**Kick-off: robotic pool cleaner**

We need a corded robot that drives over the floor and walls of a home pool, brushes them and keeps the dirt in a filter that the owner empties. The customer is a brand that sells online only, 20,000 a year. Nobody demonstrates it in a shop, and each return costs a pallet-sized parcel.

- Closed, at most 480 wide, 530 long and 300 mm high; at most 10.5 kg without cable.
- It runs from the brand's control box (30 V DC, 150 W) over its 18 m floating cable: three cores of 1.5 mm², 7.5 mm jacket.
- Depth 4 m, electrics IP68, chlorinated water up to 35 °C, years of sun.
- Cleans a strip at least 240 mm wide at 12 m/min or more.
- At least 14 m³/h through 100 micron mesh, with 750 cm² of it open.
- Holds 4 litres or 1 kg of wet debris. The owner empties it without turning the robot over.
- Lifted out by hand with water still in it: 150 N.
- A 12 mm test finger must not reach the pump's moving parts.
- Survives a 0.8 m drop in its carton.
- Owners change brushing parts without tools. A service desk changes the cable without opening anything sealed.
- Factory cost aim: €190 without box and cable.

The maker has a toolroom, presses for plastics and rubber, an assembly hall and test tanks. Its regular suppliers do machining, castings, sheet metal, wire, tube, textiles, foam, motors and electronics.

---

**What the wall asks**

The floor is easy; the wall decides the layout. I expect about 9.5 kg in air and 9.1 litres displaced, so the robot weighs about 4.3 N under water. Heavier resin grades could add 0.8 N, so I count on 5 N. Wet tile gives a friction of perhaps 0.5. If the pump's jet only presses the robot on the wall, with 5.5 N, the tyres need a friction of about 0.9 to carry that weight. So I tilt the pump 25 degrees from the robot's length. The jet leaves rearward and upward, and most of its thrust pushes the robot up the wall.

The propeller is 78 mm across with 34 mm of pitch. At 2,800 rpm and without slip it would move 25 m³/h; I count on 19. Through the 80 mm bore that is 5.3 kg/s at 1.05 m/s, or 5.5 N: 5.0 N forward and 2.3 N into the surface. That just balances the weight, so the weight needs trimming. Two foam floats of 310 cm³ in the rear fenders lift about 5 N; without them the robot would weigh nearly twice the thrust. Floats of 260 cm³ would leave the 0.8 N of the heavier resins unlifted. A 100 g stainless strip under the floor is the ballast, and also clamps the drain flap.

**Where the pump and the filter go**

Emptying without turning the robot over means a lid on top and a canister that lifts out. An upright pump under the canister doesn't fit: 16 mm under the hull's floor, 95 of motor, 58 of seals and propeller and 128 of canister make 297 mm, before any lid. So the pump lies behind the canister, and the canister's floor slopes up over its motor. Closed, the robot is 270 mm high.

Water enters a mouth 270 mm wide, rises through a duct and lifts a rubber flap into the canister. Windows in the cage's roof and sloping floor give about 630 cm² of open mesh, which is too little. With both flanks it is about 840 cm². The mesh is laid in the mould and the PP frame is shot over its edges.

I put no gasket on the lid or the body seam. Laps with 0.25 mm gaps, a rib on the well's rim and the latch's own plate close them. I expect 16 of the 19 m³/h to pass the filter; the rest is pool water drawn through the laps. This saves two long seals and a strong latch, which serves the cost aim.

**Two motors for four jobs**

Tracks to the rear wheels would add grip only where at most about 1 N of the weight rests, so I drive just the front wheels, one motor each, and steer by their difference. The brushes could have their own motor. Instead each front wheel carries a ring of 94 inner teeth, module 2. One 17-tooth pinion drives the ring, and a second takes power off it for that side's brush. This saves a motor, a shaft seal and a driver.

The gearmotor's 125 rpm becomes 22.6 rpm at a 216 mm wheel, or 15.3 m/min. The brush turns at 125 rpm, and its blades run at 0.69 m/s against 0.26 m/s of travel, so they scrub. Turning only as fast as the wheel, they would move slower than the floor passes. The blades reach 2 mm below the tyres, so the floor bends them.

I allow 0.4 N m for a brush, which is 2.2 N m at the wheel. With 5 N of weight and 2.3 N of jet on the floor, the tyres slip at 1.8 N each at most, another 0.2 N m. The gearmotor gives 0.7 × 5.53 = 3.9 N m, about 3.4 after losses. At the 7 N m peak the teeth carry 74 N, about 9 MPa over the 13 mm of width in mesh, which acetal bears. Shafts are 8 mm in 316, in plain acetal bushes that run wet.

**Keeping 4 m of water out**

Three separate motor pods would need three covers and three cable entries. I put all motors and the board in one block, with three shaft exits and one socket. At 4 mm walls a cast stainless housing would add about 3 kg and break the mass limit, and aluminium would corrode beside stainless parts. So housing and cover are glass-filled PBT, closed on a 3 mm EPDM cord by 14 screws. The leak test at 0.5 bar pushes the cover off with about 2.1 kN, 150 N a screw, so it gets crossed ribs 15 mm high.

The pump shaft has two lip seals in a 316 flange. The flange's spigot reaches through the housing to the motor's face, so the screws clamp metal only and heat goes to the water. It is investment cast, then machined, so that one bore centres motor and seals. Each traction shaft has one seal.

**Materials and tools**

At 20,000 a year the body pieces are injection moulded. Thermoforming would be cheaper to tool, but can't form the bosses, axle seats and baffles. Shell, chassis, lid and wheels are ASA for the sun, mostly 2.5 to 3 mm thick with 0.8 degrees of draft. Slides form the chassis' four axle seats on each side. For cost, one roller cup serves four places, welded in pairs, and one gearmotor serves both sides.

The stub axles decide how the wheels survive the parcel. At 30 g a landing on four wheels puts 700 N on each, 14 mm out from the seat: 9.8 N m, or 58 MPa in a 12 mm stub. That is close to acetal's limit and easy for 316, which is headed, since turning 80,000 a year from 18 mm bar would waste half the steel. A landing on one wheel would overload the plastic seat, so the carton must carry the hull and not the wheels.

**Cable, assembly, service**

The cable enters through an elbow moulded on it and trapped between shell and chassis. It is clamped on three saddles and ends in a watertight plug on a potted socket. Inside the block the traction leads have small plugs and the pump lead a larger series, so the two kinds can't be swapped.

The block is closed and leak-tested first, then screwed into the chassis. Shafts, rollers, duct, cable and floats follow, then the shell. Propeller, flow guide, grille, lid and wheels go on after that and come off with the shell in place. A brush strip hooks into its roller by hand. For a new cable the canister, grille, flow guide and shell come off, and the block stays shut.

**Check against the brief**

- Size: met, 430 × 475 × 270 mm.
- Mass: 9.5 kg expected against 10.5, to be weighed.
- Supply: to be tested. I expect 72 W for the pump, 9 W for each wheel and 4 W lost in the cable, about 95 W.
- Depth and IP68: to be tested. I estimate that in the leak test the cord keeps only 11 per cent of squeeze at its worst place; what its set and the cover's creep take off must still be worked out.
- Heat: to be tested; I expect 58 °C inside the block. The controller throttles the pump at 70 °C.
- Sun and chlorine: to be tested.
- Width: to be tested. The mouth is 270 mm wide, but the 13 mm between the brush halves is sucked and not brushed. If tests show a stripe there, soft blade ends must reach in under the brush support and fold past its stem. Speed: met, 15.3 m/min at rated motor speed.
- Flow: to be tested, 16 m³/h expected. Open mesh: met, about 840 cm²; its 100 microns aren't specified in the model yet.
- Debris: met, about 5 litres, in a canister that lifts out at the top.
- Walls: to be tested, with no thrust to spare in the heavier resin grades and about 0.7 N in the expected ones. The water's drag, perhaps 2 N at full speed, isn't in that sum and must be added before release; more foam could make up for it, but near the front axle, since only about 0.6 N rests on the rear one. A kilogram of sand weighs 6 N under water, and I don't expect the robot to climb with it, so with that load the walls are missed. It would take 11 N along the wall instead of 5.0, and about three times the pump's 72 W, which the box can't give. Before release the buyer must say whether the robot may keep to the floor once it is heavy with sand.
- Lifting at 150 N: to be tested. Each of the handle's four screws sees about 38 N across it, plus tension, since the grip lies above them; the shell's tabs are the doubtful part, and their bending needs a sum first.
- Test finger: met. The inlet bars leave at most about 9 mm, the grille 6.8.
- Carton drop: to be tested, once a carton that carries the hull is designed; the model has none yet.
- Tool-free brushes, and a cable change with the block shut: met.
- Cost: not costed, so the €190 isn't shown; it needs suppliers' quotes before tooling. The shared drive, the repeated parts and the missing gaskets serve it.

Two more points are open. The jet pushes harder than the driven tyres grip, so the controller must halve the pump's speed to stop, turn or back off. On a wall that leaves about 1.3 N against 4.3 N of weight, so turning there needs another way of control. And the centre of buoyancy lies only about 1.8 mm above the centre of mass, so the robot rights itself weakly. If it stays on its lid, it needs more foam high up and more ballast under the floor.

design.py (build123d, millimetres) builds the pieces and their assembly, and ends with product, the parts list, where each made piece names the folder of its shop programs. Its other words: bodies: what moves as one, the first standing still; joins: how the copies of a body hold; joints: a tree, each at 0 in the pose drawn; after: joints that move first; holds_by: the pair that keeps a setting, or hand, or load; lifts_off: kept on by its weight, or free to be pulled out; stops: copies that meet at the end of a range; couples: gears, screws, belts and cables; rolls: how it runs on the floor; springs: their two ends; cables: drawn only; order: each copy with the way it comes from, and how far; show: about six seconds of the product at work; comes_out: pulls right out; along: threaded on before the wire is fixed; in_place: wound, tied or threaded where it sits; yearly: how many are made in a year; spec: the ratings, loads, sizes and flows of such a product; aside: pushed off its place meanwhile; drives: what moves each axis; tools: tool points with their payload. Part 1 of 4:

FILE: design.py
"""Corded robotic pool cleaner with two driven wheels, split brush, top-loading filter and a sealed three-motor block."""

import math
from functools import cache

from build123d import *

# x runs along the axles, the front is toward -y, and y = 0 lies under the front axle.

# ---------------------------------------------------------------- axles and gearing
FRONT_R, REAR_R, WHEELBASE = 108, 95, 272
FRONT_AXLE, REAR_AXLE = (0, FRONT_R), (WHEELBASE, REAR_R)
MODULE, RING_TEETH, PINION_TEETH, PRESSURE_ANGLE = 2, 94, 17, 20
GEAR_RATIO = RING_TEETH / PINION_TEETH
GEAR_CENTRES = MODULE * (RING_TEETH - PINION_TEETH) / 2
BRUSH_R, BRUSH_ROWS, BRUSH_X, BRUSH_LENGTH = 53, 16, 6.5, 137
BRUSH_BITE = 2
BRUSH_ANGLE = 180 + math.degrees(math.asin((FRONT_R - BRUSH_R + BRUSH_BITE) / GEAR_CENTRES))
DRIVE_ANGLE = -24
SPOKE_ANGLE = 73
BRUSH_AXIS, DRIVE_AXIS = [(GEAR_CENTRES * math.cos(math.radians(a)), FRONT_R + GEAR_CENTRES * math.sin(math.radians(a))) for a in (BRUSH_ANGLE, DRIVE_ANGLE)]
SIDES = (1, -1)

# ---------------------------------------------------------------- screws for plastics
BIG, SMALL = 4.2, 3.5
PILOT = {BIG: 3.3, SMALL: 2.8}
CLEAR = {BIG: 4.8, SMALL: 4.2}
BOSS = {BIG: 8.6, SMALL: 7.4}

# ---------------------------------------------------------------- wheels, measured outward from the inner edge
FRONT_WHEEL_X, REAR_WHEEL_X, WHEEL_WIDTH = 172.5, 170, 42.5
RIM_UNDER_TREAD, FLANGE_UNDER_TREAD, TRIM_UNDER_TREAD = 7.6, 5.5, 12
WEB_Z, WEB_T, WHEEL_RIB_Z, WHEEL_RIBS = 22.5, 3.6, 29.5, 6
HUB_Z, HUB_LENGTH, HUB_D = 8, 18, 23
TYRE_Z, TYRE_WIDTH, TREAD_DEPTH, TREAD_BAND, TREAD_PAD, TYRE_STRETCH = 1.5, 38, 2.8, 8, 18, 0.8
TYRE_BEAD, TYRE_KEYS = 1.6, 2  # the bead on the rim's inner edge
FRONT_PADS, REAR_PADS = 18, 16
TRIM_WALL, TRIM_FLOOR, TRIM_STAR, TRIM_LIP, SPOKE_WIDTH = 2, 31.5, 37.5, 42, 40
HOOK_UNDER_TREAD, HOOK_T, HOOK_W, HOOK_BARB, HOOK_PLAY = 21.5, 1.6, 9.4, 0.7, 0.3
STUB_D, STUB_LENGTH, STUB_HEAD_D, STUB_HEAD_T, STUB_KNURL, STUB_Z = 12, 35.1, 18, 4, 13, -7.6
WHEEL_BUSH, SHAFT_BUSH = (12.3, 16, 20), (8.3, 12, 15)  # bore, seat, flange
BUSH_LENGTH, BUSH_FLANGE, BUSH_KEY, BUSH_PRESS, PRESS = 7.5, 1.2, 5.8, 0.1, 0.04
SHAFT_D, SHAFT_FLAT, SHAFT_END, SPIGOT_D, CLIP_GROOVE, CLIP_T = 8, 3, 192.5, 6, 6, 0.7
PINION_X, PINION_WIDTH, SHAFT_BOSS_X, FUNNEL_SEAT = 175.3, 14, 173.8, 0.6
OUTPUT_END, COUPLING_D, COUPLING_SOCKET, COUPLING_WEB, END_PLAY = 127, 14, 11, 1.5, 0.2
COUPLING_X, DRIVE_SHAFT_X, DRIVE_CLIP_X = OUTPUT_END + END_PLAY - COUPLING_SOCKET, OUTPUT_END + COUPLING_WEB + 2 * END_PLAY, 164.6
BRUSH_SHAFT_X, BRUSH_SHOULDER_X, BRUSH_CLIP_X = 0.4, 5, 164.3
BLADE_PITCH, BLADE_GAP, SLEEVE_R, SLEEVE_BORE_R, DRUM_FLANGE, DRUM_HUB = 27.4, 3, 35, 32.3, 1.5, 11
DRUM_LENGTH = BRUSH_LENGTH / 2 + DRUM_FLANGE
CHANNEL_MOUTH, CHANNEL_FLOOR, CHANNEL_FLOOR_R, BRUSH_HOOK_T, DRUM_DOG = 8, 12, 26.5, 2.4, (10, 3)
SUPPORT_T, SUPPORT_R, SUPPORT_TAB, SUPPORT_SCREWS = 8, 33, 5, [(-11, -25.5), (11, -25.5)]

# ---------------------------------------------------------------- shell and chassis
WALL, CHASSIS_WALL, SEAM_Z, FLOOR_Z, RIM_Z, SKIRT_Z = 3, 3, 104, 16, 232, 112
SIDE_X, GUARD_X, GUARD_R, GUARD_FIN_R, ARCH_R = 167, 169, 88, 100, 103
DRAFT = math.tan(math.radians(0.8))
SHUT_OFF = math.tan(math.radians(3))  # the lean of an edge beside which the mould's halves shut on each other
BLEND, THIN_BLEND, ROOT_BLEND, ROOT_SINK = 1.5, 1.2, 0.8, 0.05  # inside radii between walls, between thin walls, and at the roots of ribs
BAFFLE_GAP = 0.25  # between the shell and the chassis walls that keep the pump from drawing past the filter
SEAM_RING = [(0, -107), (55, -104), (105, -98), (144, -94), (163, -88), (167, -52), (167, 10), (167, 36), (167, 50), (167, 68), (167, 100), (167, 190), (167, 280), (167, 352), (158, 363), (85, 364), (0, 364)]
# Control points of the shell, ring by ring from the seam up, each from the nose round to the tail.
HULL = [
    [(x, y, SEAM_Z - 8) for x, y in SEAM_RING],
    [(x, y, 135) for x, y in [(0, -106), (55, -103), (105, -96), (142, -91), (161, -83), (165, -49), (165, 10), (166, 36), (166, 50), (166, 68), (166, 100), (165, 190), (163, 280), (161, 349), (150, 362), (84, 363), (0, 363)]],
    [(x, y, 170) for x, y in [(0, -105), (55, -101), (104, -91), (137, -81), (156, -67), (162, -39), (162, 10), (163, 36), (163, 50), (163, 68), (164, 100), (160, 190), (153, 280), (147, 342), (137, 360), (83, 362), (0, 362)]],
    [(0, -102, 182), (55, -97, 182), (103, -84, 181), (134, -73, 181), (153, -59, 182), (161, -34, 184), (161, 10, 188), (161, 36, 190), (161, 48, 196), (161, 68, 198), (161, 100, 199), (155, 190, 203), (146, 280, 203), (138, 336, 203), (127, 357, 203), (82, 361, 203), (0, 361, 203)],
    [(0, -89, 205), (55, -84, 204), (100, -71, 199), (128, -63, 197), (149, -52, 197), (159, -31, 198), (160, 10, 200), (159, 37, 202), (159, 46, 227), (159, 66, 228), (157, 100, 228), (150, 190, 228), (139, 280, 228), (130, 332, 228), (119, 351, 228), (80, 356, 228), (0, 358, 228)],
    [(0, -76, 205), (52, -72, 204), (94, -61, 199), (121, -54, 198), (141, -44, 198), (151, -26, 199), (152, 10, 202), (151, 37, 204), (151, 46, 228), (151, 66, 229), (149, 100, 229), (141, 190, 229), (131, 280, 229), (121, 328, 229), (111, 342, 229), (77, 348, 229), (0, 350, 229)],
    [(0, 30, 206), (45, 30, 206), (85, 30, 205), (108, 30, 204), (120, 31, 204), (125, 33, 204), (127, 37, 204), (128, 42, 205), (128, 49, 228), (128, 68, 229), (128, 100, 229), (121, 190, 230), (111, 280, 230), (102, 312, 230), (95, 321, 230), (68, 326, 230), (0, 328, 230)],
    [(x, y, 234) for x, y in [(0, 80), (30, 80), (55, 80), (70, 81), (80, 83), (86, 88), (89, 96), (90, 103), (90, 110), (90, 118), (90, 130), (86, 190), (80, 255), (74, 278), (67, 286), (45, 290), (0, 291)]],
]
# The chassis from the seam down: height, how far the sides draw in, and where nose and tail end.
# The tail keeps within the rear tyres, so that it rolls clear from floor to wall
KEEL = [(SEAM_Z + 8, 0, -107, 364), (62, 1, -106, 363), (36, 2, -92, 346), (FLOOR_Z, 4, -70, 326), (FLOOR_Z, 20, -50, 310)]
TONGUE_IN, TONGUE_HEIGHT, TONGUE_RUNS = 1.65, 3, [(160, 175, -78, -30), (160, 175, 30, 112), (72, 160, 357, 370)]  # on the seam
# Rear fenders: y, half width, top.
FENDER = [(100, 158, 122), (150, 171, 172), (200, 178, 207), (255, 183, 224), (310, 185, 221), (344, 184, 202), (353, 182, 190), (357, 148, 168)]
# Finger scoops: height, middle along y, half length, deepest x.
SCOOP = [(176, 120, 12, 166), (188, 127, 38, 157), (205, 140, 60, 152), (238, 158, 88, 149)]
WELL = [(0, 10), (90, 10), (128, 10), (138, 10), (139, 20), (142, 70), (138, 150), (128, 240), (119, 315), (116, 336), (100, 339), (60, 342), (0, 344)]
# The hand recess: height, half width, rear wall, front wall in the middle.
RECESS = [(150, 99, -32, -79), (203, 101, -31, -80), (226, 106, -3, -82)]
RECESS_FOOT = 186
PLATEAU = [(124, 14, 219), (106, -61, 201)]
# The oval dish over the recess: its middle, its slope, and for each height the half width and half length.
DISH_AT, DISH_SLOPE, DISH = (0, -19, 211), 20, [(-3.2, 52, 4), (-2, 72, 8), (0, 84, 11.5), (3, 92, 13.5)]
BRUSH_ARCH = [(150, 90), (147, 128, 30), (132, 167, 30), (88, 170.5, 100)]
HANDLE_PLAN, HANDLE_TAB_Z, HANDLE_TAB_T, HANDLE_SCREWS, BULKHEAD_Y = [(68, -112), (92.5, -60)], 172.5, 5, [(50, -88), (64, -85)], -66
HANDLE_RIB_T, HANDLE_RIB_TOP = 2.8, RECESS_FOOT - 0.5
WELL_GUIDES, RIM_T, POCKET_X, POCKET_FLOOR = (33, 66), 2.2, 145.5, 208
LATCH_BOX_X, LATCH_BOX_Y, LATCH_BOX_DIP, CATCH_Y, BARB_Z = 41, (-3.1, -1.4), 226, 3, 212.3
TOWERS = [(131, 53), (122, 190), (104, 308)]
FLOAT_TOWER, FLOAT_SEAT_Z, FLOAT_BOTTOM, FLOAT_TURN, FLOAT_SQUEEZE = (147.5, 240), 176, 138, 3, 0.8
FLOAT_PLAN, FLOAT_TOP = [(13, -58, 4), (21, 100, 4)], [(103, 187), (58, 211, 100), (-6, 206, 120), (-61, 173)]
HOOD, HOOD_STEP, HOOD_TOP = [(5.6, 5), (4.6, 57, 40), (-3.8, 79, 40), (-15, 94, 10), (-15.4, 108, 2)], (-31.6, 108), (-33, 215)
BAY_X, LEDGE_Z = 147.8, 108
MOUTH_X, MOUTH_Y, THROAT_X, THROAT_Y, DUCT_TOP, DUCT_SCREW = 135, (14.7, 38.5), 108, (16.2, 37.5), 102.6, (144, 26)
DRAIN_X, DRAIN_Y, DRAIN_SCREW_Y, DRAIN_SCREWS, DRAIN_FLAP_T, STRIP_T = (8, 80), (296, 308), 285, (-66, 0, 66), 1.5, 2.5
STRIP_Y = (-23, 7)  # from its screws
WALL_RIBS = (40, 100, 160, 220, 305)
OUTLET_X, OUTLET_Z, PANEL_X, PANEL_HALF, PANEL_T, PANEL_SILL = 63, (87.5, 186.5), 66.5, 48.4, 2.6, 84
ELBOW_AT, ELBOW_NECK, ELBOW_BEND, ELBOW_LEAN, ELBOW_SPOUT, ELBOW_MOUTH = (-70, -41, RECESS_FOOT), 17, 60, 30, 32, 8
ELBOW_FLANGE_AT, ELBOW_FLANGE_D, ELBOW_FLANGE_T = 13.3, 28, 4
CABLE_D, CABLE_BEND, CLAMP_AT, CLAMP_SPAN, CLAMP_SQUEEZE, CLAMP_PITCH, CLAMP_TOOTH = 7.5, 23, (-137, 152, 32), 18, 0.8, 8, 1

# ---------------------------------------------------------------- lid, drawn shut
LID_WALL, LID_OPEN, LID_PAST, RIB_ON_RIM = 2.5, 84, 8, (0.5, 1.7)
BLEED_X, BLEED_Y, BLEED_TOP = (61, 67.5), (184, 196), 266
HINGE_X, HINGE_Y, HINGE_Z, HINGE_SLOT, HINGE_FLOOR, ARM_WIDTH, PIN_D, WAVE_T = 89, 341, 196, 27, 184, 19.6, 4, 0.5
ARM_SEAT, ARM_SCREW, ARM_PEG, FORK_SCREWS, FORK_R, FORK_FOOT_T, FORK_CHAMFER = 46, -67, -56, [(-7, 12), (7, 12)], 17.2, 3.8, 1
# Sections of the lid: y, then x and z from the crown out to the side.
LID = [
    (-67, [(0, 190), (30, 190), (60, 190), (90, 190), (105, 190), (114, 186), (116, 178)]),
    (-65, [(0, 208), (35, 208), (70, 208), (100, 208), (115, 208), (124, 203), (126, 185)]),
    (-46, [(0, 214), (35, 214), (70, 214), (105, 214), (128, 213), (144, 207), (146, 185)]),
    (-21, [(0, 219), (35, 218), (70, 218), (108, 218), (138, 218), (157, 211), (160, 185)]),
    (-7, [(0, 242), (35, 237), (70, 225), (108, 227), (141, 227), (161, 215), (164, 185)]),
    (13, [(0, 261), (35, 258), (70, 251), (110, 248), (143, 243), (163, 227), (165, 185)]),
    (55, [(0, 267), (35, 266), (70, 264), (110, 261), (144, 255), (164, 237), (166, 185)]),
    (130, [(0, 270), (35, 270), (70, 269), (110, 266), (143, 261), (161, 244), (164, 190)]),
    (210, [(0, 270), (35, 270), (68, 269), (105, 267), (135, 262), (153, 248), (156, 195)]),
    (290, [(0, 269), (33, 269), (63, 268), (96, 265), (124, 261), (141, 249), (145, 200)]),
    (340, [(0, 263), (30, 263), (58, 262), (88, 260), (115, 256), (133, 246), (136, 205)]),
    (357, [(0, 251), (30, 251), (56, 250), (84, 249), (109, 247), (126, 240), (129, 205)]),
    (360, [(0, 222), (30, 222), (54, 222), (80, 222), (102, 221), (116, 217), (119, 200)]),
]
LID_EDGE = [(-80, 202), (10, 207), (46, 211, 6), (68, 226, 10), (130, 232, 200), (230, 235, 200), (330, 237)]
LID_NOTCH = [(109, -80), (99, -12, 18), (40, -15, 100)]
LID_PANEL, PANEL_DEPTH = [(36, -30), (96, -30), (116, 70, 200), (109, 185, 400), (95, 290, 20), (66, 312), (69, 200, 600), (60, 70, 200)], 4
PAD_PLAN, PAD_PROUD = [(0, -13, 14), (33, 13, 6)], 2.5
LATCH_Z, LATCH_T, LATCH_TRAVEL, LATCH_SCREW, LATCH_SPRING_Y, LATCH_SPRING = 229, 2.8, 3.5, (33, 15.5), 13, 9

# ---------------------------------------------------------------- filter canister
CAN_WALL, CAN_BOTTOM, CAN_TOP, CAN_JOINT, CAN_X, CAN_LIFT = 2.4, 106, 234, 96, 121, 150
CAGE_NOSE, CAGE_KNEE, CAGE_TAIL, CAGE_TAIL_X, CAGE_TAIL_Z, CAGE_FLOOR_END, CAGE_IN, MESH_T = 76, 100, 299, 102, (186, 196), 146, 2.35, 0.5
ROOF_RIBS, ROOF_RIB_W, ROOF_RIB_H = (-63, 0, 63), 8, 1.8
BUTTON_Y, BUTTON_D, BUTTON_TOP, BUTTON_TRAVEL, BUTTON_LUG, NOSE_TOP = 54, 34, 253, 3.3, 8, 251
BAIL_Y, BAIL_Z, BAIL_ROD, BAIL_T, BAIL_X, BAIL_REACH, BAIL_REST = 91, 236.9, 5.6, 4.6, 73, 68, 18
FLAP_X, FLAP_Y, FLAP_T, FLAP_PEGS, FLAP_PEG_Y, FLAP_HOLE_D = 110, (15.8, 50), 1, (-80, 0, 80), 45, 3.4

# ---------------------------------------------------------------- motor block and pump
BLOCK_WALL, JOINT_Z, COVER_T, BLOCK_TOP, FLANGE_W, FLANGE_T = 4, 30, 4.4, 100, 11, 4
BLOCK_PLAN = [(106, 52, 9), (106, 136, 14), (62, 188, 14), (62, 312, 11)]
BLOCK_SCREWS = [(36, 45.5), (92, 45.5), (112.5, 98), (98, 155.5), (68.5, 200), (68.5, 262), (36, 318.5)]
BLOCK_EARS, EAR_BOSS, EAR_PILOT, COVER_FIELD = [(126, 114), (83, 288)], 3, 1.5, 3.4
COVER_RIB_X, COVER_RIBS_Y, COVER_RIB_T, COVER_RIB_TOP, COVER_RIB_RAMP = 36, (98, 140, 194, 262), 2, JOINT_Z + 14, 7
CORD_D, CORD_LINE, GROOVE_W, GROOVE_DEPTH, GROOVE_R = 3, 0.3, 3.9, 2.3, 0.5
GEARBOX_X, LUG_T, GEARBOX_LUGS, TRACTION_OFFSET, TRACTION_END, SEAL_X = 99, 3, [(6, -62), (55, -15)], 30, 20, 112.5
SEAL_D, SEAL_T = 16, 7
PUMP_AT, PUMP_TILT, PUMP_FACE, PUMP_D, PUMP_LENGTH, PUMP_SCREW_R, PUMP_SEAL_END = (0, 338, 127), 25, -62, 60, 95, 19, -45
PROP_D, PROP_Z, PROP_LENGTH, PROP_BLADES, PROP_PITCH, PROP_SWEEP, PROP_HUB = 78, -27, 19, 3, 34, 100, 24
GUIDE_BORE, GUIDE_WALL, GUIDE_INLET, GUIDE_VANES, GUIDE_POST_X, GUIDE_POST_END = 80, 2.4, -29, 5, 55, -48
GUIDE_END, GUIDE_LEAN, GUIDE_VANE_Z, GUIDE_HUB_END, GRILLE_T, GUARD_BARS = 26.5, 1.5, -4, 20.5, 2.7, 24
PUMP_FLANGE_R, PUMP_FLANGE_T, PUMP_SPIGOT_R, PUMP_WING, SPOT_D, SPOT_DEPTH = 32.6, 4.4, 23, 7, 8, 0.4
PUMP_RING, RING_GROOVE, POST_TAP = (54, 2.5), (3.4, 1.9), 9
SOCKET_AT, SOCKET_RING, SOCKET_RECESS = (-68, 230, 58), (16, 1.5), 1.2
# Place, series and poles. The traction plugs are alike pin for pin; neither fits the pump's header, nor the pump's plug theirs.
PLUGS = {"J1": (40, 16, "VH", 3), "J2": (14, -17, "XH", 2), "J3": (-14, -17, "XH", 2), "J4": (2, 16, "VH", 2)}
PLUG_PITCH, PLUG_HOLE, PLUG_HEIGHT = {"VH": 3.96, "XH": 2.5}, {"VH": 1.7, "XH": 1}, {"VH": 16.5, "XH": 9.8}  # JST VH and XH
BOARD_SIZE, BOARD_AT, BOARD_T, BOARD_HOLES = (116, 48), (0, 147, 80), 1.6, [(x, y) for x in (-53, 53) for y in (-19, 19)]

X, Y, Z = Vector(1, 0, 0), Vector(0, 1, 0), Vector(0, 0, 1)
PUMP = Plane(origin=PUMP_AT, x_dir=-X, z_dir=Y.rotate(Axis.X, PUMP_TILT))
TAIL_FACE = Plane(origin=PUMP.origin + PUMP.z_dir * GUIDE_END, x_dir=-X, z_dir=Y.rotate(Axis.X, GUIDE_LEAN))
FRONT_VIEW = Plane(origin=(0, 0, 0), x_dir=X, z_dir=-Y)
SUB, CUT_TO = Mode.SUBTRACT, Mode.INTERSECT


# ================================================================ features that many pieces share
def rod(at, way, length, d, end_d=None):
    """A cylinder, or a cone that ends at end_d."""
    plane = Plane(origin=at, z_dir=way)
    return Solid.make_cylinder(d / 2, length, plane) if end_d in (None, d) else Solid.make_cone(d / 2, end_d / 2, length, plane)


def post(tip, way, length, d):
    """A drafted boss or core pin that is d across at its tip and grows toward its root."""
    return rod(tip, way, length, d, d + 2 * DRAFT * length)


def pilot(mouth, way, depth, screw):
    """A cored hole for a thread-forming screw."""
    return rod(mouth, way, depth, PILOT[screw] + 0.05, PILOT[screw] + 0.05 - 1.5 * DRAFT * depth)


def block(x0, x1, y0, y1, z0, z1):
    return Solid.make_box(x1 - x0, y1 - y0, z1 - z0, Plane(origin=(x0, y0, z0)))


def box_plan(x0, x1, y0, y1, r=0):
    return [(x0, y0, r), (x1, y0, r), (x1, y1, r), (x0, y1, r)]


def both(half):
    """The whole outline from its right half."""
    return [*half, *[(-p[0], *p[1:]) for p in reversed(half) if p[0]]]


def pair(*shapes):
    return [*shapes, *[s.mirror(Plane.YZ) for s in shapes]]


def ring_of(count, *shapes, start=0):
    return [s.rotate(Axis.Z, start + 360 * k / count) for k in range(count) for s in shapes]


def outline(corners, inset=0, z=0):
    """A closed outline through corners (u, v, radius), drawn in by inset."""
    spots = [Vector(c[0], c[1], z) for c in corners]
    hand = math.copysign(1, sum(a.cross(b).Z for a, b in zip(spots, spots[1:] + spots[:1])))
    turns = []
    for k, corner in enumerate(corners):
        a, b = (spots[k] - spots[k - 1]).normalized(), (spots[(k + 1) % len(spots)] - spots[k]).normalized()
        bend = math.atan2(a.cross(b).Z, a.dot(b))
        tip = spots[k] + Z.cross(a + b) * (hand * inset / (1 + a.dot(b)))
        if len(corner) > 2 and corner[2] and abs(bend) > 1e-6:
            r = max(corner[2] - inset * math.copysign(1, hand * bend), 0.3)
            run = r * math.tan(abs(bend) / 2)
            turns.append((tip - a * run, tip + (b - a).normalized() * (r / math.cos(bend / 2) - r), tip + b * run))
        else:
            turns.append((tip,))
    edges = []
    for turn, following in zip(turns, turns[1:] + turns[:1]):
        edges += [Edge.make_three_point_arc(*turn)] if len(turn) > 1 else []
        edges.append(Edge.make_line(turn[-1], following[0]))
    return Wire(edges)


def prism(corners, z0, z1, inset=0, end_inset=None, plane=Plane.XY):
    """An outline extruded from z0 to z1 on a plane, drafted if the two insets differ."""
    if end_inset is None:
        return Solid.extrude(plane * Face(outline(corners, inset, z0)), plane.z_dir * (z1 - z0))
    return Solid.make_loft([plane * outline(corners, inset, z0), plane * outline(corners, end_inset, z1)], ruled=True)


def rib(corners, tip, root, plane=Plane.XY):
    """A drafted rib that has its outline at the tip and grows toward the root."""
    return prism(corners, tip, root, 0, -DRAFT * abs(root - tip), plane)


def turned(profile):
    """A profile of (r, z, radius) revolved about z."""
    return Solid.revolve(FRONT_VIEW * Face(outline(profile)), 360, Axis.Z)


def corners_of(shape, longer=0, where=lambda x, y, z: True, inside=True):
    """The sharp inside or outside corners of a solid that are longer than so much; where picks among them by their middle, on both sides alike."""
    sides, found = {}, []
    for face in shape.faces():
        for edge in face.edges():
            sides.setdefault(edge, []).append((face, edge))
    for (face, edge), (other, _) in [two for two in sides.values() if len(two) == 2 and two[0][1].length > max(longer, 0.01)]:
        p = edge @ 0.5
        if where(abs(p.X), p.Y, p.Z) and face.normal_at(p).cross(other.normal_at(p)).dot(edge % 0.5) * (-1 if inside else 1) > 0.5:
            found.append(edge)
    return found


def eased(shape, radius, longer=0, where=lambda x, y, z: True):
    """A solid with its outside corners rounded; a room so rounded leaves fillets in the walls about it."""
    return shape.fillet(radius, corners_of(shape, longer, where, inside=False))


def rooted(feature, slab, where=lambda x, y, z: True):
    """A rib or tower with fillets at its root, on a slab that lies ROOT_SINK within the wall that it stands on."""
    joined = feature.fuse(slab).solid()
    return joined.fillet(ROOT_BLEND, corners_of(joined, 20, where))


def d_bore(z0, z1, play, flare=0):
    """The room of a shaft with its flat toward +x; it widens by flare a side from z0 to z1."""
    flat = SHAFT_FLAT + play / 2
    bore = rod((0, 0, z0), Z * (z1 - z0), abs(z1 - z0), SHAFT_D + play, SHAFT_D + play + 2 * flare)
    return bore.cut(prism([(flat, z0), (9, z0), (9, z1), (flat + flare, z1)], -9, 9, plane=FRONT_VIEW))


def funnel(z, way, depth=1.5):
    """The lead-in of a shaft's bore, deep enough to take in its flat; the flat's shoulder stops in it."""
    return rod((0, 0, z), way, depth, SHAFT_D + 1.4, SHAFT_D + 1.4 - 2 * depth)


def hexagon(across_flats, start=0):
    return [tuple((X * across_flats / math.sqrt(3)).rotate(Axis.Z, start + 60 * k))[:2] for k in range(6)]


def flipped(p):
    return Vector(-p.X, p.Y, p.Z)


def finer(points, ends):
    """One step of cubic subdivision; ends are the points that would lie before the first and after the last."""
    p = [ends[0], *points, ends[1]]
    return [q for k in range(1, len(p) - 1) for q in ((p[k - 1] + p[k] * 6 + p[k + 1]) / 8, (p[k] + p[k + 1]) / 2)][:-1]


def fair_ring(half):
    """A closed cubic spline, symmetric about x = 0, from the control points of its right half."""
    first, last = (half[0] * 2 + half[1]) / 3, (half[-1] * 2 + half[-2]) / 3
    poles = [first - X * first.X, first, *half[1:-1], last, last - X * last.X]
    knots = [0] * 3 + list(range(len(half))) + [len(half) - 1] * 3
    return Wire([Edge.make_bspline(p, knots, 3) for p in (poles, [flipped(q) for q in reversed(poles)])])


def fair_outline(half, inset, z):
    """A smooth plan outline at height z, drawn in by inset."""
    p = [Vector(x, y, z) for x, y in half]
    p = finer(p, (flipped(p[1]), flipped(p[-2])))
    q = [flipped(p[1]), *p, flipped(p[-2])]
    return fair_ring([q[k] + Z.cross((q[k] - q[k - 1]).normalized() + (q[k + 1] - q[k]).normalized()).normalized() * inset for k in range(1, len(q) - 1)])


def sculpt(net, inset, axis):
    """A smooth symmetric body lofted through a net of control points, drawn in by inset; its end rings lie square to axis."""
    rings = [[Vector(p) for p in ring] for ring in net]
    columns = list(zip(*[finer(r, (flipped(r[1]), flipped(r[-2]))) for r in rings]))
    for _ in range(2):
        columns = [finer(c, (c[0] * 2 - c[1], c[-1] * 2 - c[-2])) for c in columns]
    rings = [[flipped(r[1]), *r, flipped(r[-2])] for r in zip(*columns)]
    last = len(rings) - 1

    def normal(i, k):
        unit = lambda a, b: (b - a).normalized() if (b - a).length else Vector()
        around = unit(rings[i][k - 1], rings[i][k]) + unit(rings[i][k], rings[i][k + 1])
        return around.cross(unit(rings[max(i - 1, 0)][k], rings[i][k]) + unit(rings[i][k], rings[min(i + 1, last)][k])).normalized()

    inward = -inset * math.copysign(1, normal(last // 3, len(columns) // 2).X)
    onward = axis * inset * math.copysign(1, (rings[-1][1] - rings[0][1]).dot(axis))
    wires = []
    for i, ring in enumerate(rings):
        moves = [normal(i, k) * inward for k in range(1, len(ring) - 1)]
        if i in (0, last):
            moves = [m - axis * m.dot(axis) + (onward if i == 0 else -onward) for m in moves]
        wires.append(fair_ring([p + m for p, m in zip(ring[1:], moves)]))
    return Solid.make_loft(wires)


# ================================================================ shell
@cache
def hull(inset):
    return sculpt(HULL, inset, Z)


def well(inset, bottom, top=RIM_Z + 12):
    return Solid.make_loft([fair_outline(WELL, (RIM_Z - z) * DRAFT - inset, z) for z in (bottom, top)], ruled=True)


POCKET = box_plan(130, POCKET_X, WELL_GUIDES[0] + 0.9, WELL_GUIDES[1] - 0.9, BLEND)


def rim(grown, bottom, top, lean):
    """The well's mouth with the pocket on each side, grown by so much at the rim and by lean for each mm above it."""
    inset = lambda z: -grown - (z - RIM_Z) * lean
    return [Solid.make_loft([fair_outline(WELL, inset(z), z) for z in (bottom, top)], ruled=True), *pair(prism(POCKET, bottom, top, inset(bottom), inset(top)))]


def pockets():
    """They open into the shell's shoulders, and let out the air that is caught there and in the fenders."""
    return pair(prism(POCKET, RIM_Z + 2, POCKET_FLOOR, 0, (RIM_Z + 2 - POCKET_FLOOR) * SHUT_OFF))


def tail_seat(inset, sill, lean=0.7 * DRAFT):
    """The flat that the flow guide's panel laps on; within the shell its sides run out in a ramp."""
    side = [(PANEL_X + 0.3 + (z - sill) * lean, (z - TAIL_FACE.origin.Z) / TAIL_FACE.y_dir.Z) for z in (sill, 240)]
    seat = prism(both(side), -PANEL_T - BAFFLE_GAP - inset, 30, -inset / 2, -36 if inset else None, TAIL_FACE)
    return seat if inset else eased(seat, ROOT_BLEND, where=lambda x, y, z: x > PANEL_X and y < TAIL_FACE.origin.Y)


def tongue(play):
    """What lies within the tongue that stands on the chassis' seam; its rebate has more play at the ends, for the shrinkage of the two mouldings."""
    ends = 4 * play
    return [run & keel(TONGUE_IN - play) for run in pair(*[block(x0 - ends, x1 + ends, y0 - ends, y1 + ends, SEAM_Z - 1, SEAM_Z + TONGUE_HEIGHT + play) for x0, x1, y0, y1 in TONGUE_RUNS])]


def elbow_seat():
    return prism([(ELBOW_AT[0] + x, ELBOW_AT[2] + z) for x, z in hexagon(ELBOW_NECK + 0.3)], -ELBOW_AT[1] - 20, -ELBOW_AT[1], plane=FRONT_VIEW)


def recess(inset):
    def plan(z, x, rear, front):
        half = [(0, front), (45, front + 2), (x - 10, front + 8), (x + 2, front + 22), (x + 2, rear - 8), (x - 8, rear), (x - 30, rear), (40, rear), (0, rear)]
        return fair_outline(half, -inset, z)

    low, knee, top = RECESS
    foot = RECESS_FOOT - max(inset - WALL, 0) if inset else RECESS_FOOT - 8
    start = [a + (b - a) * (foot - low[0]) / (knee[0] - low[0]) for a, b in zip(low, knee)]
    return Solid.make_loft([plan(*start), plan(knee[0] - inset / 2, *knee[1:]), plan(top[0] - inset / 2, *top[1:])], ruled=True)


def plateau(inset):
    (rear_x, rear_y, rear_z), (front_x, front_y, front_z) = PLATEAU
    slope = Plane(origin=(0, front_y, front_z), x_dir=X, z_dir=(0, front_z - rear_z, rear_y - front_y))
    plan = both([(front_x, 0, 4), (rear_x, math.hypot(rear_y - front_y, rear_z - front_z))])
    form = prism(plan, -inset, -19, inset * 0.8, inset * 1.2 - 9, slope)
    return form if inset else eased(form, BLEND, where=lambda x, y, z: y < rear_y - 1 and z > front_z - 2)


def dish(inset):
    slope = Plane(origin=DISH_AT, x_dir=X, z_dir=Z.rotate(Axis.X, DISH_SLOPE))
    return Solid.make_loft([Wire([Edge.make_ellipse(x + inset / 2, y + inset / 2, slope.offset(z - inset * (z < 1)))]) for z, x, y in DISH], ruled=True)


def guard(inset, way, radius=GUARD_R, inner=135):
    """The round side of the body that shuts the front wheel's gear ring, drafted up (1) or down (-1) from the seam."""
    far = SEAM_Z + way * 120
    side = [(inner, SEAM_Z - way * 6), (GUARD_X - inset + 6 * DRAFT, SEAM_Z - way * 6), (GUARD_X - inset - 120 * DRAFT, far), (inner, far)]
    drum = (rod((inner, *FRONT_AXLE), X, 50, 2 * (radius - inset)) & prism(side, -120, 120, plane=FRONT_VIEW)).solid()
    return eased(drum, BLEND, where=lambda x, y, z: x > SIDE_X - 5 and (z - SEAM_Z) * way > 0) if inset >= WALL else drum


def guard_fin(way):
    """The thin blade that stands beyond the guard, ahead of the axle."""
    blade = [(GUARD_X - 4.2, SEAM_Z), (GUARD_X - 0.3, SEAM_Z), (GUARD_X - 0.3 - 100 * DRAFT, SEAM_Z + way * 100), (GUARD_X - 3.2, SEAM_Z + way * 100)]
    band = rod((160, *FRONT_AXLE), X, 20, 2 * GUARD_FIN_R).cut(rod((160, *FRONT_AXLE), X, 20, 2 * GUARD_R - 2))
    return band & prism(blade, 0, 120, plane=FRONT_VIEW) & prism([(-120, SEAM_Z), (-32, SEAM_Z), (-36 if way > 0 else -45, SEAM_Z + way * 110), (-120, SEAM_Z + way * 110)], 160, 180, plane=Plane.YZ)


def fenders(inset):
    net = [[(x, y, z) for x, z in [(0, top), (120, top), (w - 30, top - 3), (w - 3, top - 16), (w, max(top - 45, 98)), (w + 2, 88), (w + 2, 70), (0, 70)]] for y, w, top in FENDER]
    return sculpt(net, inset, Y)


def scoop(inset):
    return Solid.make_loft([Wire([Edge.make_ellipse(length + inset, 174 - x + inset, Plane(origin=(174, y, z - inset / 2), x_dir=Y, z_dir=Z))]) for z, y, length, x in SCOOP])


def hinge_slot(inset):
    slot = prism(box_plan(HINGE_X - HINGE_SLOT / 2, HINGE_X + HINGE_SLOT / 2, HINGE_Y - 16, 400), HINGE_FLOOR - inset, 250, -inset, -inset - 1)
    return eased(slot, THIN_BLEND + inset, 2 * HINGE_SLOT, lambda x, y, z: z < HINGE_FLOOR + 1)


def under_seam():
    return block(-250, 250, -160, 430, 40, SEAM_Z)


@cache
def shell_form(inset):
    """The shell as a solid; with an inset, the room inside it."""
    with BuildPart() as form:
        add(hull(inset))
        add(fenders(inset))
        add(pair(guard(inset, 1)))
        add(plateau(inset))
        if not inset:
            add(under_seam(), mode=SUB)
            fillet(corners_of(form.part), BLEND)
            add(rim(RIM_T, 196, RIM_Z, -DRAFT))
            fillet(corners_of(form.part), THIN_BLEND)
        add(well(inset, SKIRT_Z if inset else SEAM_Z - 40), mode=SUB)
        if inset == WALL:
            fillet(corners_of(form.part, where=lambda x, y, z: z > 190, inside=False), BLEND)
        add(recess(inset), mode=SUB)
        add(dish(inset), mode=SUB)
        add(pair(scoop(inset), hinge_slot(inset)), mode=SUB)
        if inset == WALL:
            fillet(corners_of(form.part, where=lambda x, y, z: y > 90 and z > SKIRT_Z + 1, inside=False), THIN_BLEND)
        add(tail_seat(inset, 60), mode=SUB)
    return form.part


def brush_arch():
    return prism(both(BRUSH_ARCH), 45, 140, plane=FRONT_VIEW)


def wheel_arch():
    y, z = REAR_AXLE
    at = lambda a: (y + ARCH_R * math.cos(math.radians(a)), z + ARCH_R * math.sin(math.radians(a)))
    with BuildPart() as arch:
        with BuildSketch(Plane.YZ.offset(SIDE_X - 5)):
            with BuildLine():
                ThreePointArc(at(180), at(110), at(48))
                Polyline(at(48), (400, 160), (400, 60), (y - ARCH_R - 2, 60), at(180))
            make_face()
        extrude(amount=60)
        add(prism([(SIDE_X - 6, 50), *[(SIDE_X + 0.2 + (z - SEAM_Z) * SHUT_OFF, z) for z in (50, 210)], (SIDE_X - 6, 210)], -420, -150, plane=FRONT_VIEW), mode=SUB)
    return arch.part.solid()


def axle_lug(inset):
    y, z = FRONT_AXLE
    return [(y - 26 + inset, SEAM_Z - 2), (y + 26 - inset, SEAM_Z - 2), (y + 14 - inset, z + 17 - inset, 10), (y - 14 + inset, z + 17 - inset, 10)]


def shell_openings():
    """What is open toward the chassis: brush arch, wheel arches, axle notches, outlet, the gaps in the well's skirt, the elbow's seat and the seam's rebate."""
    arch = lambda half, top, r, y0, y1: prism(both([(half + (top - 100) * SHUT_OFF, 100), (half, top, r)]), -y1, -y0, plane=FRONT_VIEW)
    front, rear = [prism(box_plan(-120, 120, *y), 100, 200, 0, 100 * SHUT_OFF) for y in ((0, 20), (330, 355))]
    return [
        under_seam(),
        brush_arch(),
        *pair(wheel_arch(), prism(axle_lug(-BAFFLE_GAP), 155, 250, plane=Plane.YZ)),
        arch(OUTLET_X - (OUTLET_Z[1] - TAIL_FACE.origin.Z) * SHUT_OFF, OUTLET_Z[1], 22, 352, 430),
        arch(102, 152, 8, -5, 25) & front,
        arch(76, 145, 8, 325, 360) & rear,
        (rod(PUMP.origin - PUMP.z_dir * 40, PUMP.z_dir, 100, GUIDE_BORE + 11) & block(-60, 60, 325, 360, 132, 200)) & rear,
        elbow_seat(),
        *tongue(BAFFLE_GAP),
    ]


def handle_zone(inset, bottom=160):
    (x0, y0), (x1, y1) = HANDLE_PLAN
    return prism(both([(x0, y0), (x1, y1)]), bottom, 230, *[inset + (RECESS_FOOT - z) * SHUT_OFF for z in (bottom, 230)])


def behind_bulkheads():
    return prism([*[(BULKHEAD_Y + (z - RECESS_FOOT) * SHUT_OFF, z) for z in (240, 150)], (-50, 150), (-50, 240)], -99, 99, plane=Plane.YZ)


def handle_tab():
    """An angle: along its rear edge a rib rises under the grip's rear wall and ties it to the bulkhead"""
    (x0, y0), (x1, y1) = HANDLE_SCREWS
    rear = [(x1 + 25, y1 + 15), (x0 - 6, y0 + 9, 1)]
    tab = rib([(x0 - 6, y0 - 5.5, 3), (x1 + 17, y1 - 1.5), *rear], HANDLE_RIB_TOP, HANDLE_TAB_Z)
    ahead = [(x0 - 11, y0 - 10), (x1 + 30, y0 - 10), (x1 + 30, y1 + 16), (x0 - 11, y0 + 8)]
    return tab.cut(prism(ahead, HANDLE_TAB_Z + HANDLE_TAB_T, RECESS_FOOT, HANDLE_RIB_T + 0.15, HANDLE_RIB_T))


def latch_window():
    """The hooks pass down through it, and the latch's plate lies in the notch of the rim."""
    shaft = prism(box_plan(-33, 33, CATCH_Y + 0.15, 20), 200, 245, *[(BARB_Z - z) * SHUT_OFF for z in (200, 245)])
    over_sill = prism(both([(0, 203.5), (40, 204), (40, 250)]), -25, 0, plane=FRONT_VIEW)
    return (shaft & over_sill).fuse(prism(box_plan(-LATCH_BOX_X, LATCH_BOX_X, -1, 20), LATCH_Z - BAFFLE_GAP, 245, 0, -0.3))


@cache
def shell_skin():
    return shell_form(0).cut(shell_form(WALL))


def make_shell():
    with BuildPart() as shell:
        add(shell_skin())
        # Bulkheads shut the nose at both ends of the handle and carry its tabs.
        add(handle_zone(-3.6, HANDLE_TAB_Z).cut(recess(WALL / 2), behind_bulkheads()) & hull(WALL / 2))
        add(handle_zone(0), mode=SUB)
        # Ledges in the well take the screws from the chassis
        ledge = lambda x, y: prism(box_plan(x - 7, x + 25, y - 8, y + 8, 3), SKIRT_Z, SKIRT_Z + 3) & well(WALL / 2, SKIRT_Z - 2)
        ledges = [ledge(x, y).fuse(post((x, y, SKIRT_Z + 14), -Z, 12, BOSS[BIG])) for x, y in TOWERS]
        # Ribs in the well lead the canister down onto the duct.
        guide = prism([(CAN_X + 1.6, SKIRT_Z), (146, SKIRT_Z), (146, RIM_Z - 2), (CAN_X + 13, RIM_Z - 2, 4)], -80, -20, plane=FRONT_VIEW) & well(WALL / 2, SKIRT_Z - 2)
        guides = [guide & prism(box_plan(110, 150, y - 0.7, y + 0.7), RIM_Z, SKIRT_Z - 1, 0, -1.2) for y in WELL_GUIDES]
        # The box in front of the rim, which the latch's plate shuts.
        top = LATCH_Z - BAFFLE_GAP
        add([rib(box_plan(-LATCH_BOX_X, LATCH_BOX_X, *LATCH_BOX_Y), top, 214), *pair(handle_tab(), guard_fin(1), *ledges, *guides)])
        roots = [
            *corners_of(shell.part, 15, lambda x, y, z: y > 20 and z > SKIRT_Z + 1 and (y < 70 or z < SKIRT_Z + 4)),  # guides and ledges
            *corners_of(shell.part, 50, lambda x, y, z: 160 < x < SIDE_X and y < 0),  # guard blades
            *corners_of(shell.part, 7, lambda x, y, z: 60 < x < 90 and y < -69 and z < 196),  # bulkheads and tabs
            *corners_of(shell.part, 50, lambda x, y, z: x < 1 and LATCH_BOX_Y[0] - 1 < y < 0),  # latch box
        ]
        fillet(roots, THIN_BLEND)
        add(pair(rib(box_plan(LATCH_BOX_X - 1.7, LATCH_BOX_X, LATCH_BOX_Y[0], 9), top, 214.5)))
        add([latch_window(), block(-30, 30, -5, 0, LATCH_BOX_DIP, top), *pockets(), *shell_openings()[1:], *shell_holes()], mode=SUB)
    return shell.part


def shell_holes():
    return pair(
        *[rod((x, y, SKIRT_Z - 1), Z, 16, PILOT[BIG]) for x, y in TOWERS],
        *[rod((x, y, HANDLE_TAB_Z - 1), Z, HANDLE_TAB_T + 2, CLEAR[BIG]) for x, y in HANDLE_SCREWS],
        *[rod((HINGE_X + x, HINGE_Y + y, HINGE_FLOOR - 4), Z, 5, CLEAR[SMALL]) for x, y in FORK_SCREWS],
    )


def make_handle():
    with BuildPart() as handle:
        add(shell_skin() & handle_zone(0.4))
        seat = HANDLE_TAB_Z + HANDLE_TAB_T
        add([b & hull(WALL / 2) for b in pair(*[post((x, y, seat), Z, 24, BOSS[BIG]) for x, y in HANDLE_SCREWS])])
        add(brush_arch(), mode=SUB)
        add(pair(*[pilot((x, y, seat), Z, 11.8, BIG) for x, y in HANDLE_SCREWS]), mode=SUB)
    return handle.part


# ================================================================ lid
@cache
def dome(inset):
    return sculpt([[(x, y, z) for x, z in [*half, (half[-1][0], 160), (0, 160)]] for y, half in LID], inset, Y)


@cache
def lid_form(inset):
    """The lid as a solid, with its two sunk panels."""
    with BuildPart() as form:
        add(dome(inset))
        panel = prism(LID_PANEL, 205, 280, 2.5 - inset, -2.5 - inset).cut(dome(inset + PANEL_DEPTH))
        add(pair(panel), mode=SUB)
    return form.part


def under_lid():
    return prism([*LID_EDGE, (420, 237), (420, 140), (-120, 140), (-120, LID_EDGE[0][1])], -220, 220, plane=Plane.YZ)


def lid_notch():
    return prism(both([(LID_NOTCH[0][0], -130), *LID_NOTCH]), 150, 285)


def pad_window():
    (_, front, front_r), (x, rear, rear_r) = PAD_PLAN
    return prism(both([(0, front, front_r), (x + 2, rear + LATCH_TRAVEL, rear_r)]), 228, 285, -0.7, -1.5)


def hinge_tongue():
    """It hangs into the hinge's slot, and shuts it down to the fork."""
    half, foot = HINGE_SLOT / 2 + 0.1, HINGE_Z + FORK_R - 1
    channel = prism(box_plan(HINGE_X - half, HINGE_X + half, HINGE_Y - 1.5, HINGE_Y + 7.2), foot, 275, 0.1, -0.45)
    hollow = prism(box_plan(HINGE_X - half, HINGE_X + half, HINGE_Y - 9, HINGE_Y + 7.2), foot, 275, 1.3, 1.85)
    return channel.cut(hollow, rod((0, HINGE_Y, HINGE_Z), X, 200, 2 * FORK_R + 0.6))


def bleed_slots():
    """They lie in the crease on each side of the lid's crown, and let the air out from under it"""
    return pair(prism(box_plan(*BLEED_X, *BLEED_Y, 1), BLEED_TOP, BLEED_TOP - 6, 0, -0.55))


def make_lid():
    seat = HINGE_Z + ARM_SEAT
    with BuildPart() as fittings:
        # The rib that lands on the rim of the well all round, and passes behind the latch.
        lean, spring_end = 0.7 * DRAFT, LATCH_SPRING_Y + LATCH_SPRING
        bay_plan = box_plan(-37, 37, -10, spring_end)
        add(rim(RIB_ON_RIM[1], RIM_Z, 275, lean))
        add([*[form.cut(prism(bay_plan, RIM_Z, 277, -1.4, -1.9)) for form in rim(RIB_ON_RIM[0], RIM_Z, 276, -lean)], prism(bay_plan, RIM_Z, 277, 0, 0.5)], mode=SUB)
        # Behind the hinge pins it dips as the lid starts to open, and is eased for that.
        add(block(-200, 200, HINGE_Y - 3, 400, RIM_Z, RIM_Z + 0.3), mode=SUB)
        add(pair(hinge_tongue()))
        # A rib in the tip of each horn.
        add(pair(rib(box_plan(116.3, 117.7, -66, -48), 204, 220)))
        # Ribs that keep the canister down on the duct
        add(pair(rib(box_plan(102, 116, 39.3, 40.7), 241.4, 275)))
        # Pedestals for the hinge arms, with gussets fore and aft.
        front, rear = HINGE_Y + ARM_SCREW - 10, HINGE_Y + ARM_PEG + 7
        pedestal = box_plan(HINGE_X - 10, HINGE_X + 10, front, rear, 3)
        gusset = prism([(front, seat), (rear, seat), (rear + 46, 260), (rear + 46, 276), (front - 10, 276), (front - 10, 260)], 70, 110, plane=Plane.YZ)
        add(pair(rib(pedestal, seat, 275), *[gusset & rib(box_plan(HINGE_X + x - 0.7, HINGE_X + x + 0.7, front - 12, rear + 48), seat - 1, 277) for x in (-6, 6)]))
        add(pair(prism(pedestal, seat - 1, 278, 1.5, 2)), mode=SUB)
        add(pair(*[post((HINGE_X, HINGE_Y + y, seat), Z, 33, 6.8) for y in (ARM_SCREW, ARM_PEG)], rib(box_plan(HINGE_X - 0.7, HINGE_X + 0.7, front + 1, rear - 1), seat + 0.5, 275)))
        # Posts that the latch slides on, and the seat of its spring.
        add(pair(post((*LATCH_SCREW, LATCH_Z + LATCH_T + 0.2), Z, 40, 8.2), rod((*LATCH_SCREW, LATCH_Z - 0.2), Z, 4, 6.6)))
        add(rib(box_plan(-0.8, 0.8, spring_end - 4, spring_end + 1), LATCH_Z + LATCH_T + 6.6, 275))
    with BuildPart() as lid:
        add(lid_form(0))
        add(lid_form(LID_WALL).fuse(under_lid()).cut(fittings.part), mode=SUB)
        add([lid_notch(), pad_window(), *bleed_slots()], mode=SUB)
        add(pair(*[pilot((HINGE_X, HINGE_Y + y, seat), Z, 16, SMALL) for y in (ARM_SCREW, ARM_PEG)], pilot((*LATCH_SCREW, LATCH_Z - 1), Z, 24, SMALL)), mode=SUB)
    return lid.part


ARM_BACK = [(0, 6), (-19, 6, 10), (-28, 14, 14), (-39, 39, 14), (-49, ARM_SEAT, 8), (-76, ARM_SEAT)]
ARM_WEB = [(-80, ARM_SEAT - 3), (-50, ARM_SEAT - 3, 5), (-41.4, 37, 11), (-30.4, 12, 17), (-20, 3, 13), (-6, 3)]
ARM_EDGE = [(-76, 39), (-56, 38, 10), (-47, 30, 10), (-36, 5, 16), (-23, -5, 16), (0, -5.8)]


def make_hinge_arm():
    """A cranked channel about its pivot, as it lies with the lid shut."""
    half = ARM_WIDTH / 2
    with BuildPart() as arm:
        add(prism(ARM_BACK + ARM_EDGE, -half, half, plane=Plane.YZ))
        add(prism([*ARM_WEB, (-6.3, -20), (-80, -20)], -half, half, plane=Plane.YZ) & prism(both([(half - 2.1, -10), (half - 2.7, ARM_SEAT)]), -10, 90, plane=FRONT_VIEW), mode=SUB)
        # Ribs cross the channel.
        add([rib(box_plan(1 - half, half - 1, y - 0.7, y + 0.7), foot, root) for y, foot, root in ((-47, 35, 41.5), (-40, 24, 36), (-34, 12, 22.5))])
        add(rod((-half, 0, 0), X, ARM_WIDTH, 11.9))
        add(rod((0, ARM_PEG, ARM_SEAT), Z, 3, PILOT[SMALL] - 0.15))
        add([rod((-half, 0, 0), X, ARM_WIDTH, PIN_D + 0.1), rod((0, ARM_SCREW, ARM_SEAT - 4), Z, 5, CLEAR[SMALL])], mode=SUB)
    return arm.part

def make_hinge_block():
    """The fork that holds the hinge pin; its back wall stops the lid."""
    half, foot, past = HINGE_SLOT / 2 - 0.3, HINGE_FLOOR - HINGE_Z, math.radians(LID_OPEN + LID_PAST)
    stop_y, stop_z = 6 * math.sin(past) - 16 * math.cos(past), 6 * math.cos(past) + 16 * math.sin(past)
    with BuildPart() as fork:
        add(prism(box_plan(-half, half, -6, 17.5), foot, foot + FORK_FOOT_T))
        chamfer(fork.edges().filter_by(Axis.Y).group_by(Axis.Z)[0], FORK_CHAMFER)  # clears the fillets in the shell's slot
        add(pair(prism(box_plan(ARM_WIDTH / 2 + WAVE_T + 0.1, half, -6, 15.5), foot + FORK_FOOT_T, stop_z, 0, 0.3)))
        add(rib(box_plan(-half + 1, half - 1, stop_y, stop_y + 2.6), stop_z, foot + FORK_FOOT_T))
        add([post((x, y, foot + 13), -Z, 11, BOSS[SMALL]) for x, y in FORK_SCREWS])
        # A buttress between each boss and its cheek takes the push of the open lid.
        x, y = FORK_SCREWS[1]
        add(pair(prism(box_plan(x, half - 1, y, 15.5), foot + FORK_FOOT_T, foot + 12.5, 0, 0.1)))
        # The lid's tongue swings round its back.
        add(block(-20, 20, 0, 25, 0, 25).cut(rod((-20, 0, 0), X, 40, 2 * FORK_R)), mode=SUB)
        add([rod((-half, 0, 0), X, 2 * half, PIN_D - PRESS), *[rod((x, y, foot), Z, 14, PILOT[SMALL]) for x, y in FORK_SCREWS]], mode=SUB)
    return fork.part


def latch_pad(inset):
    return prism(both(PAD_PLAN), LATCH_Z - 2 * (inset > 0), 275, inset, inset + 0.9) & dome(inset - PAD_PROUD)


def latch_hollow():
    walls = [(CATCH_Y + 0.55, CATCH_Y + 3.75), LATCH_BOX_Y]
    rooms = latch_pad(2).cut(*[prism(box_plan(-40, 40, *y), LATCH_Z - 2, 275, 0, -0.45) for y in walls])
    return [eased(room, 0.6, where=lambda x, y, z: z > LATCH_Z and y > LATCH_BOX_Y[0] - 0.5) for room in rooms.solids()]


def make_latch():
    top = LATCH_Z + LATCH_T
    x, y = LATCH_SCREW
    with BuildPart() as latch:
        # Its plate and lip shut the box on the shell, so that the pump draws no water there.
        add(prism(box_plan(0.5 - LATCH_BOX_X, LATCH_BOX_X - 0.5, LATCH_BOX_Y[0], 24, 1), LATCH_Z, top))
        # The arched apron with a hook at each end.
        add(rib(box_plan(-29.5, 29.5, CATCH_Y + 0.9, CATCH_Y + 3.4), 208, LATCH_Z))
        fillet(corners_of(latch.part, 10), THIN_BLEND)
        add([block(-22, 22, *LATCH_BOX_Y, LATCH_BOX_DIP + BAFFLE_GAP, LATCH_Z), latch_pad(0)])
        add(prism(both([(22, 200), (20, 223, 12)]), -12, 0, plane=FRONT_VIEW), mode=SUB)
        add(pair(prism([(CATCH_Y + 1.5, 208), (CATCH_Y + 1.5, BARB_Z), (CATCH_Y - 2, BARB_Z), (CATCH_Y - 2, BARB_Z - 0.8), (CATCH_Y + 1, 208)], 22.5, 29, plane=Plane.YZ)))
        add(pair(rib(box_plan(26.5, 28.5, CATCH_Y + 2, CATCH_Y + 7), 210, LATCH_Z), rib(box_plan(3.4, 5, LATCH_SPRING_Y - 1, 18), top + 6, top)))
        fillet(corners_of(latch.part, 8, lambda x, y, z: x > 6 and z > LATCH_Z + 1), THIN_BLEND)
        add(latch_hollow(), mode=SUB)
        with BuildSketch(Plane.XY.offset(LATCH_Z)):
            with Locations(*[(s * x, y - LATCH_TRAVEL / 2) for s in SIDES]):
                SlotOverall(6.6 + LATCH_TRAVEL + 0.02, 7, rotation=90)
        extrude(amount=LATCH_T, mode=SUB)
    return latch.part


@cache
def keel(inset):
    def drawn_in(x, y, draw, nose, tail):
        y = 10 + (y - 10) * (nose - 10) / (SEAM_RING[0][1] - 10) if y < 10 else 280 + (y - 280) * (tail - 280) / (SEAM_RING[-1][1] - 280) if y > 280 else y
        return x * (1 - draw / SIDE_X), y

    with BuildPart() as form:
        add(sculpt([[(*drawn_in(x, y, *row), z) for x, y in SEAM_RING] for z, *row in KEEL], inset, Z))
        add(pair(guard(inset, -1)))
    return form.part


def bay(inset):
    """The room of the brushes, under the hood."""
    x = lambda z: BAY_X + inset - (z - FLOOR_Z) * DRAFT
    top = 211
    room = prism([*HOOD, (*HOOD_STEP, BLEND + inset), HOOD_TOP, (-140, 215), (-140, 5)], -160, 160, -inset, plane=Plane.YZ) & prism(both([(x(6), 6), (x(top), top)]), -20, 135, plane=FRONT_VIEW)
    return eased(room.solid(), 4 if inset else BLEND, where=lambda x, y, z: x > BAY_X - 5 and y > HOOD_TOP[0] - 1 and 7 < z < top - 1)


def wall_slab(x, t):
    """A side wall carried on above the seam, leaning out with the draft."""
    rise = 110
    return prism([(x - t, SEAM_Z - 2), (x, SEAM_Z - 2), (x + rise * DRAFT, SEAM_Z + rise), (x - t + rise * DRAFT, SEAM_Z + rise)], -400, 60, plane=FRONT_VIEW)


def wheel_panel():
    """The side wall carried up inside the rear fender, which shuts the wheel arch."""
    outside = Plane(origin=(SIDE_X - 0.4, 0, SEAM_Z - 2), x_dir=Y, z_dir=(1, 0, -DRAFT))
    face = fenders(WALL + BAFFLE_GAP) & (outside * Face(outline(box_plan(100, 400, 0, 140))))
    return Solid.extrude(face.faces()[0], -X * (CHASSIS_WALL - 0.4))


def axle_brace(x, y, z):
    """The flat that a stub's head is pressed home on, between two ribs."""
    top = z + 12
    flat = prism([(x - 1, FLOOR_Z), (x + 2.4, FLOOR_Z), (x + 2.4, top), (x, top), (x, z - 11)], -y - 12, 12 - y, plane=FRONT_VIEW)
    return flat.fuse(*[prism(box_plan(x - 11, x + 1.5, y + s * 12 - 0.8, y + s * 12 + 0.8), top - 0.5, FLOOR_Z, 0, -1) for s in SIDES])


def guard_slab(y, half):
    face = [(GUARD_X - CHASSIS_WALL + ROOT_SINK - (SEAM_Z - z) * DRAFT, z) for z in (FLOOR_Z, SEAM_Z)]
    return prism([*face, *[(x + 1, z) for x, z in reversed(face)]], -y - half, half - y, plane=FRONT_VIEW)


def float_key():
    """About the tower's axis: it keeps the float from turning."""
    return rib(box_plan(-0.9, 0.9, -7.2, 7.2), FLOAT_SEAT_Z - 3, FLOAT_SEAT_Z - 13)


def key_way(seat, z0, z1, play=0.1):
    """The room of the key that keeps a bush from turning."""
    return block(seat / 2 - 0.5, seat / 2 + 0.9 + 2 * play, -0.9 - play, 0.9 + play, z0, z1)


def tower(x, y, top, inset=0):
    """A hollow cone that rises from the floor."""
    foot = FLOOR_Z - 1 if inset else FLOOR_Z + 1
    return rod((x, y, top - inset), -Z, top - inset - foot, 16.4 - 2 * inset, 16.4 - 2 * inset + (top - inset - foot) * 0.065)


def axle_seats():
    """Place, end, boss and bore of each seat in the side wall."""
    end = HUB_Z - BUSH_FLANGE - 0.3
    return [
        (FRONT_AXLE, FRONT_WHEEL_X + end, 19.4, STUB_D - PRESS),
        (REAR_AXLE, REAR_WHEEL_X + end, 19.4, STUB_D - PRESS),
        (DRIVE_AXIS, SHAFT_BOSS_X, 17.6, SHAFT_BUSH[1]),
        (BRUSH_AXIS, SHAFT_BOSS_X, 17.6, SHAFT_BUSH[1]),
    ]


def chassis_side_holes():
    key_ways = [on_axle(1, SHAFT_BOSS_X, axis) * key_way(SHAFT_BUSH[1], -BUSH_KEY - 0.3, 1) for axis in (DRIVE_AXIS, BRUSH_AXIS)]
    return [*[rod((160, *at), X, 25, bore) for at, _, _, bore in axle_seats()], rod((145, *BRUSH_AXIS), X, 16, SHAFT_D + 1.5), *key_ways]


def chassis_floor_holes():
    """What the mould's lower half forms in the floor."""
    float_top = FLOAT_SEAT_Z - 12
    return [
        prism(box_plan(-MOUTH_X, MOUTH_X, *MOUTH_Y, 3), FLOOR_Z - 1, FLOOR_Z + CHASSIS_WALL + 0.5),
        *pair(prism(box_plan(*DRAIN_X, *DRAIN_Y, 3), FLOOR_Z - 1, FLOOR_Z + CHASSIS_WALL + 0.5)),
        *pair(rod((*DUCT_SCREW, FLOOR_Z - 1), Z, CHASSIS_WALL + 1.5, CLEAR[SMALL])),
        *pair(*[tower(x, y, SKIRT_Z, 2.8) for x, y in TOWERS], tower(*FLOAT_TOWER, float_top, 2.8)),
    ]


def outlet_notch():
    return [prism(both([(OUTLET_X, OUTLET_Z[0]), (OUTLET_X + 0.5, SEAM_Z + 20)]), -430, -352, plane=FRONT_VIEW), tail_seat(0, PANEL_SILL, SHUT_OFF)]
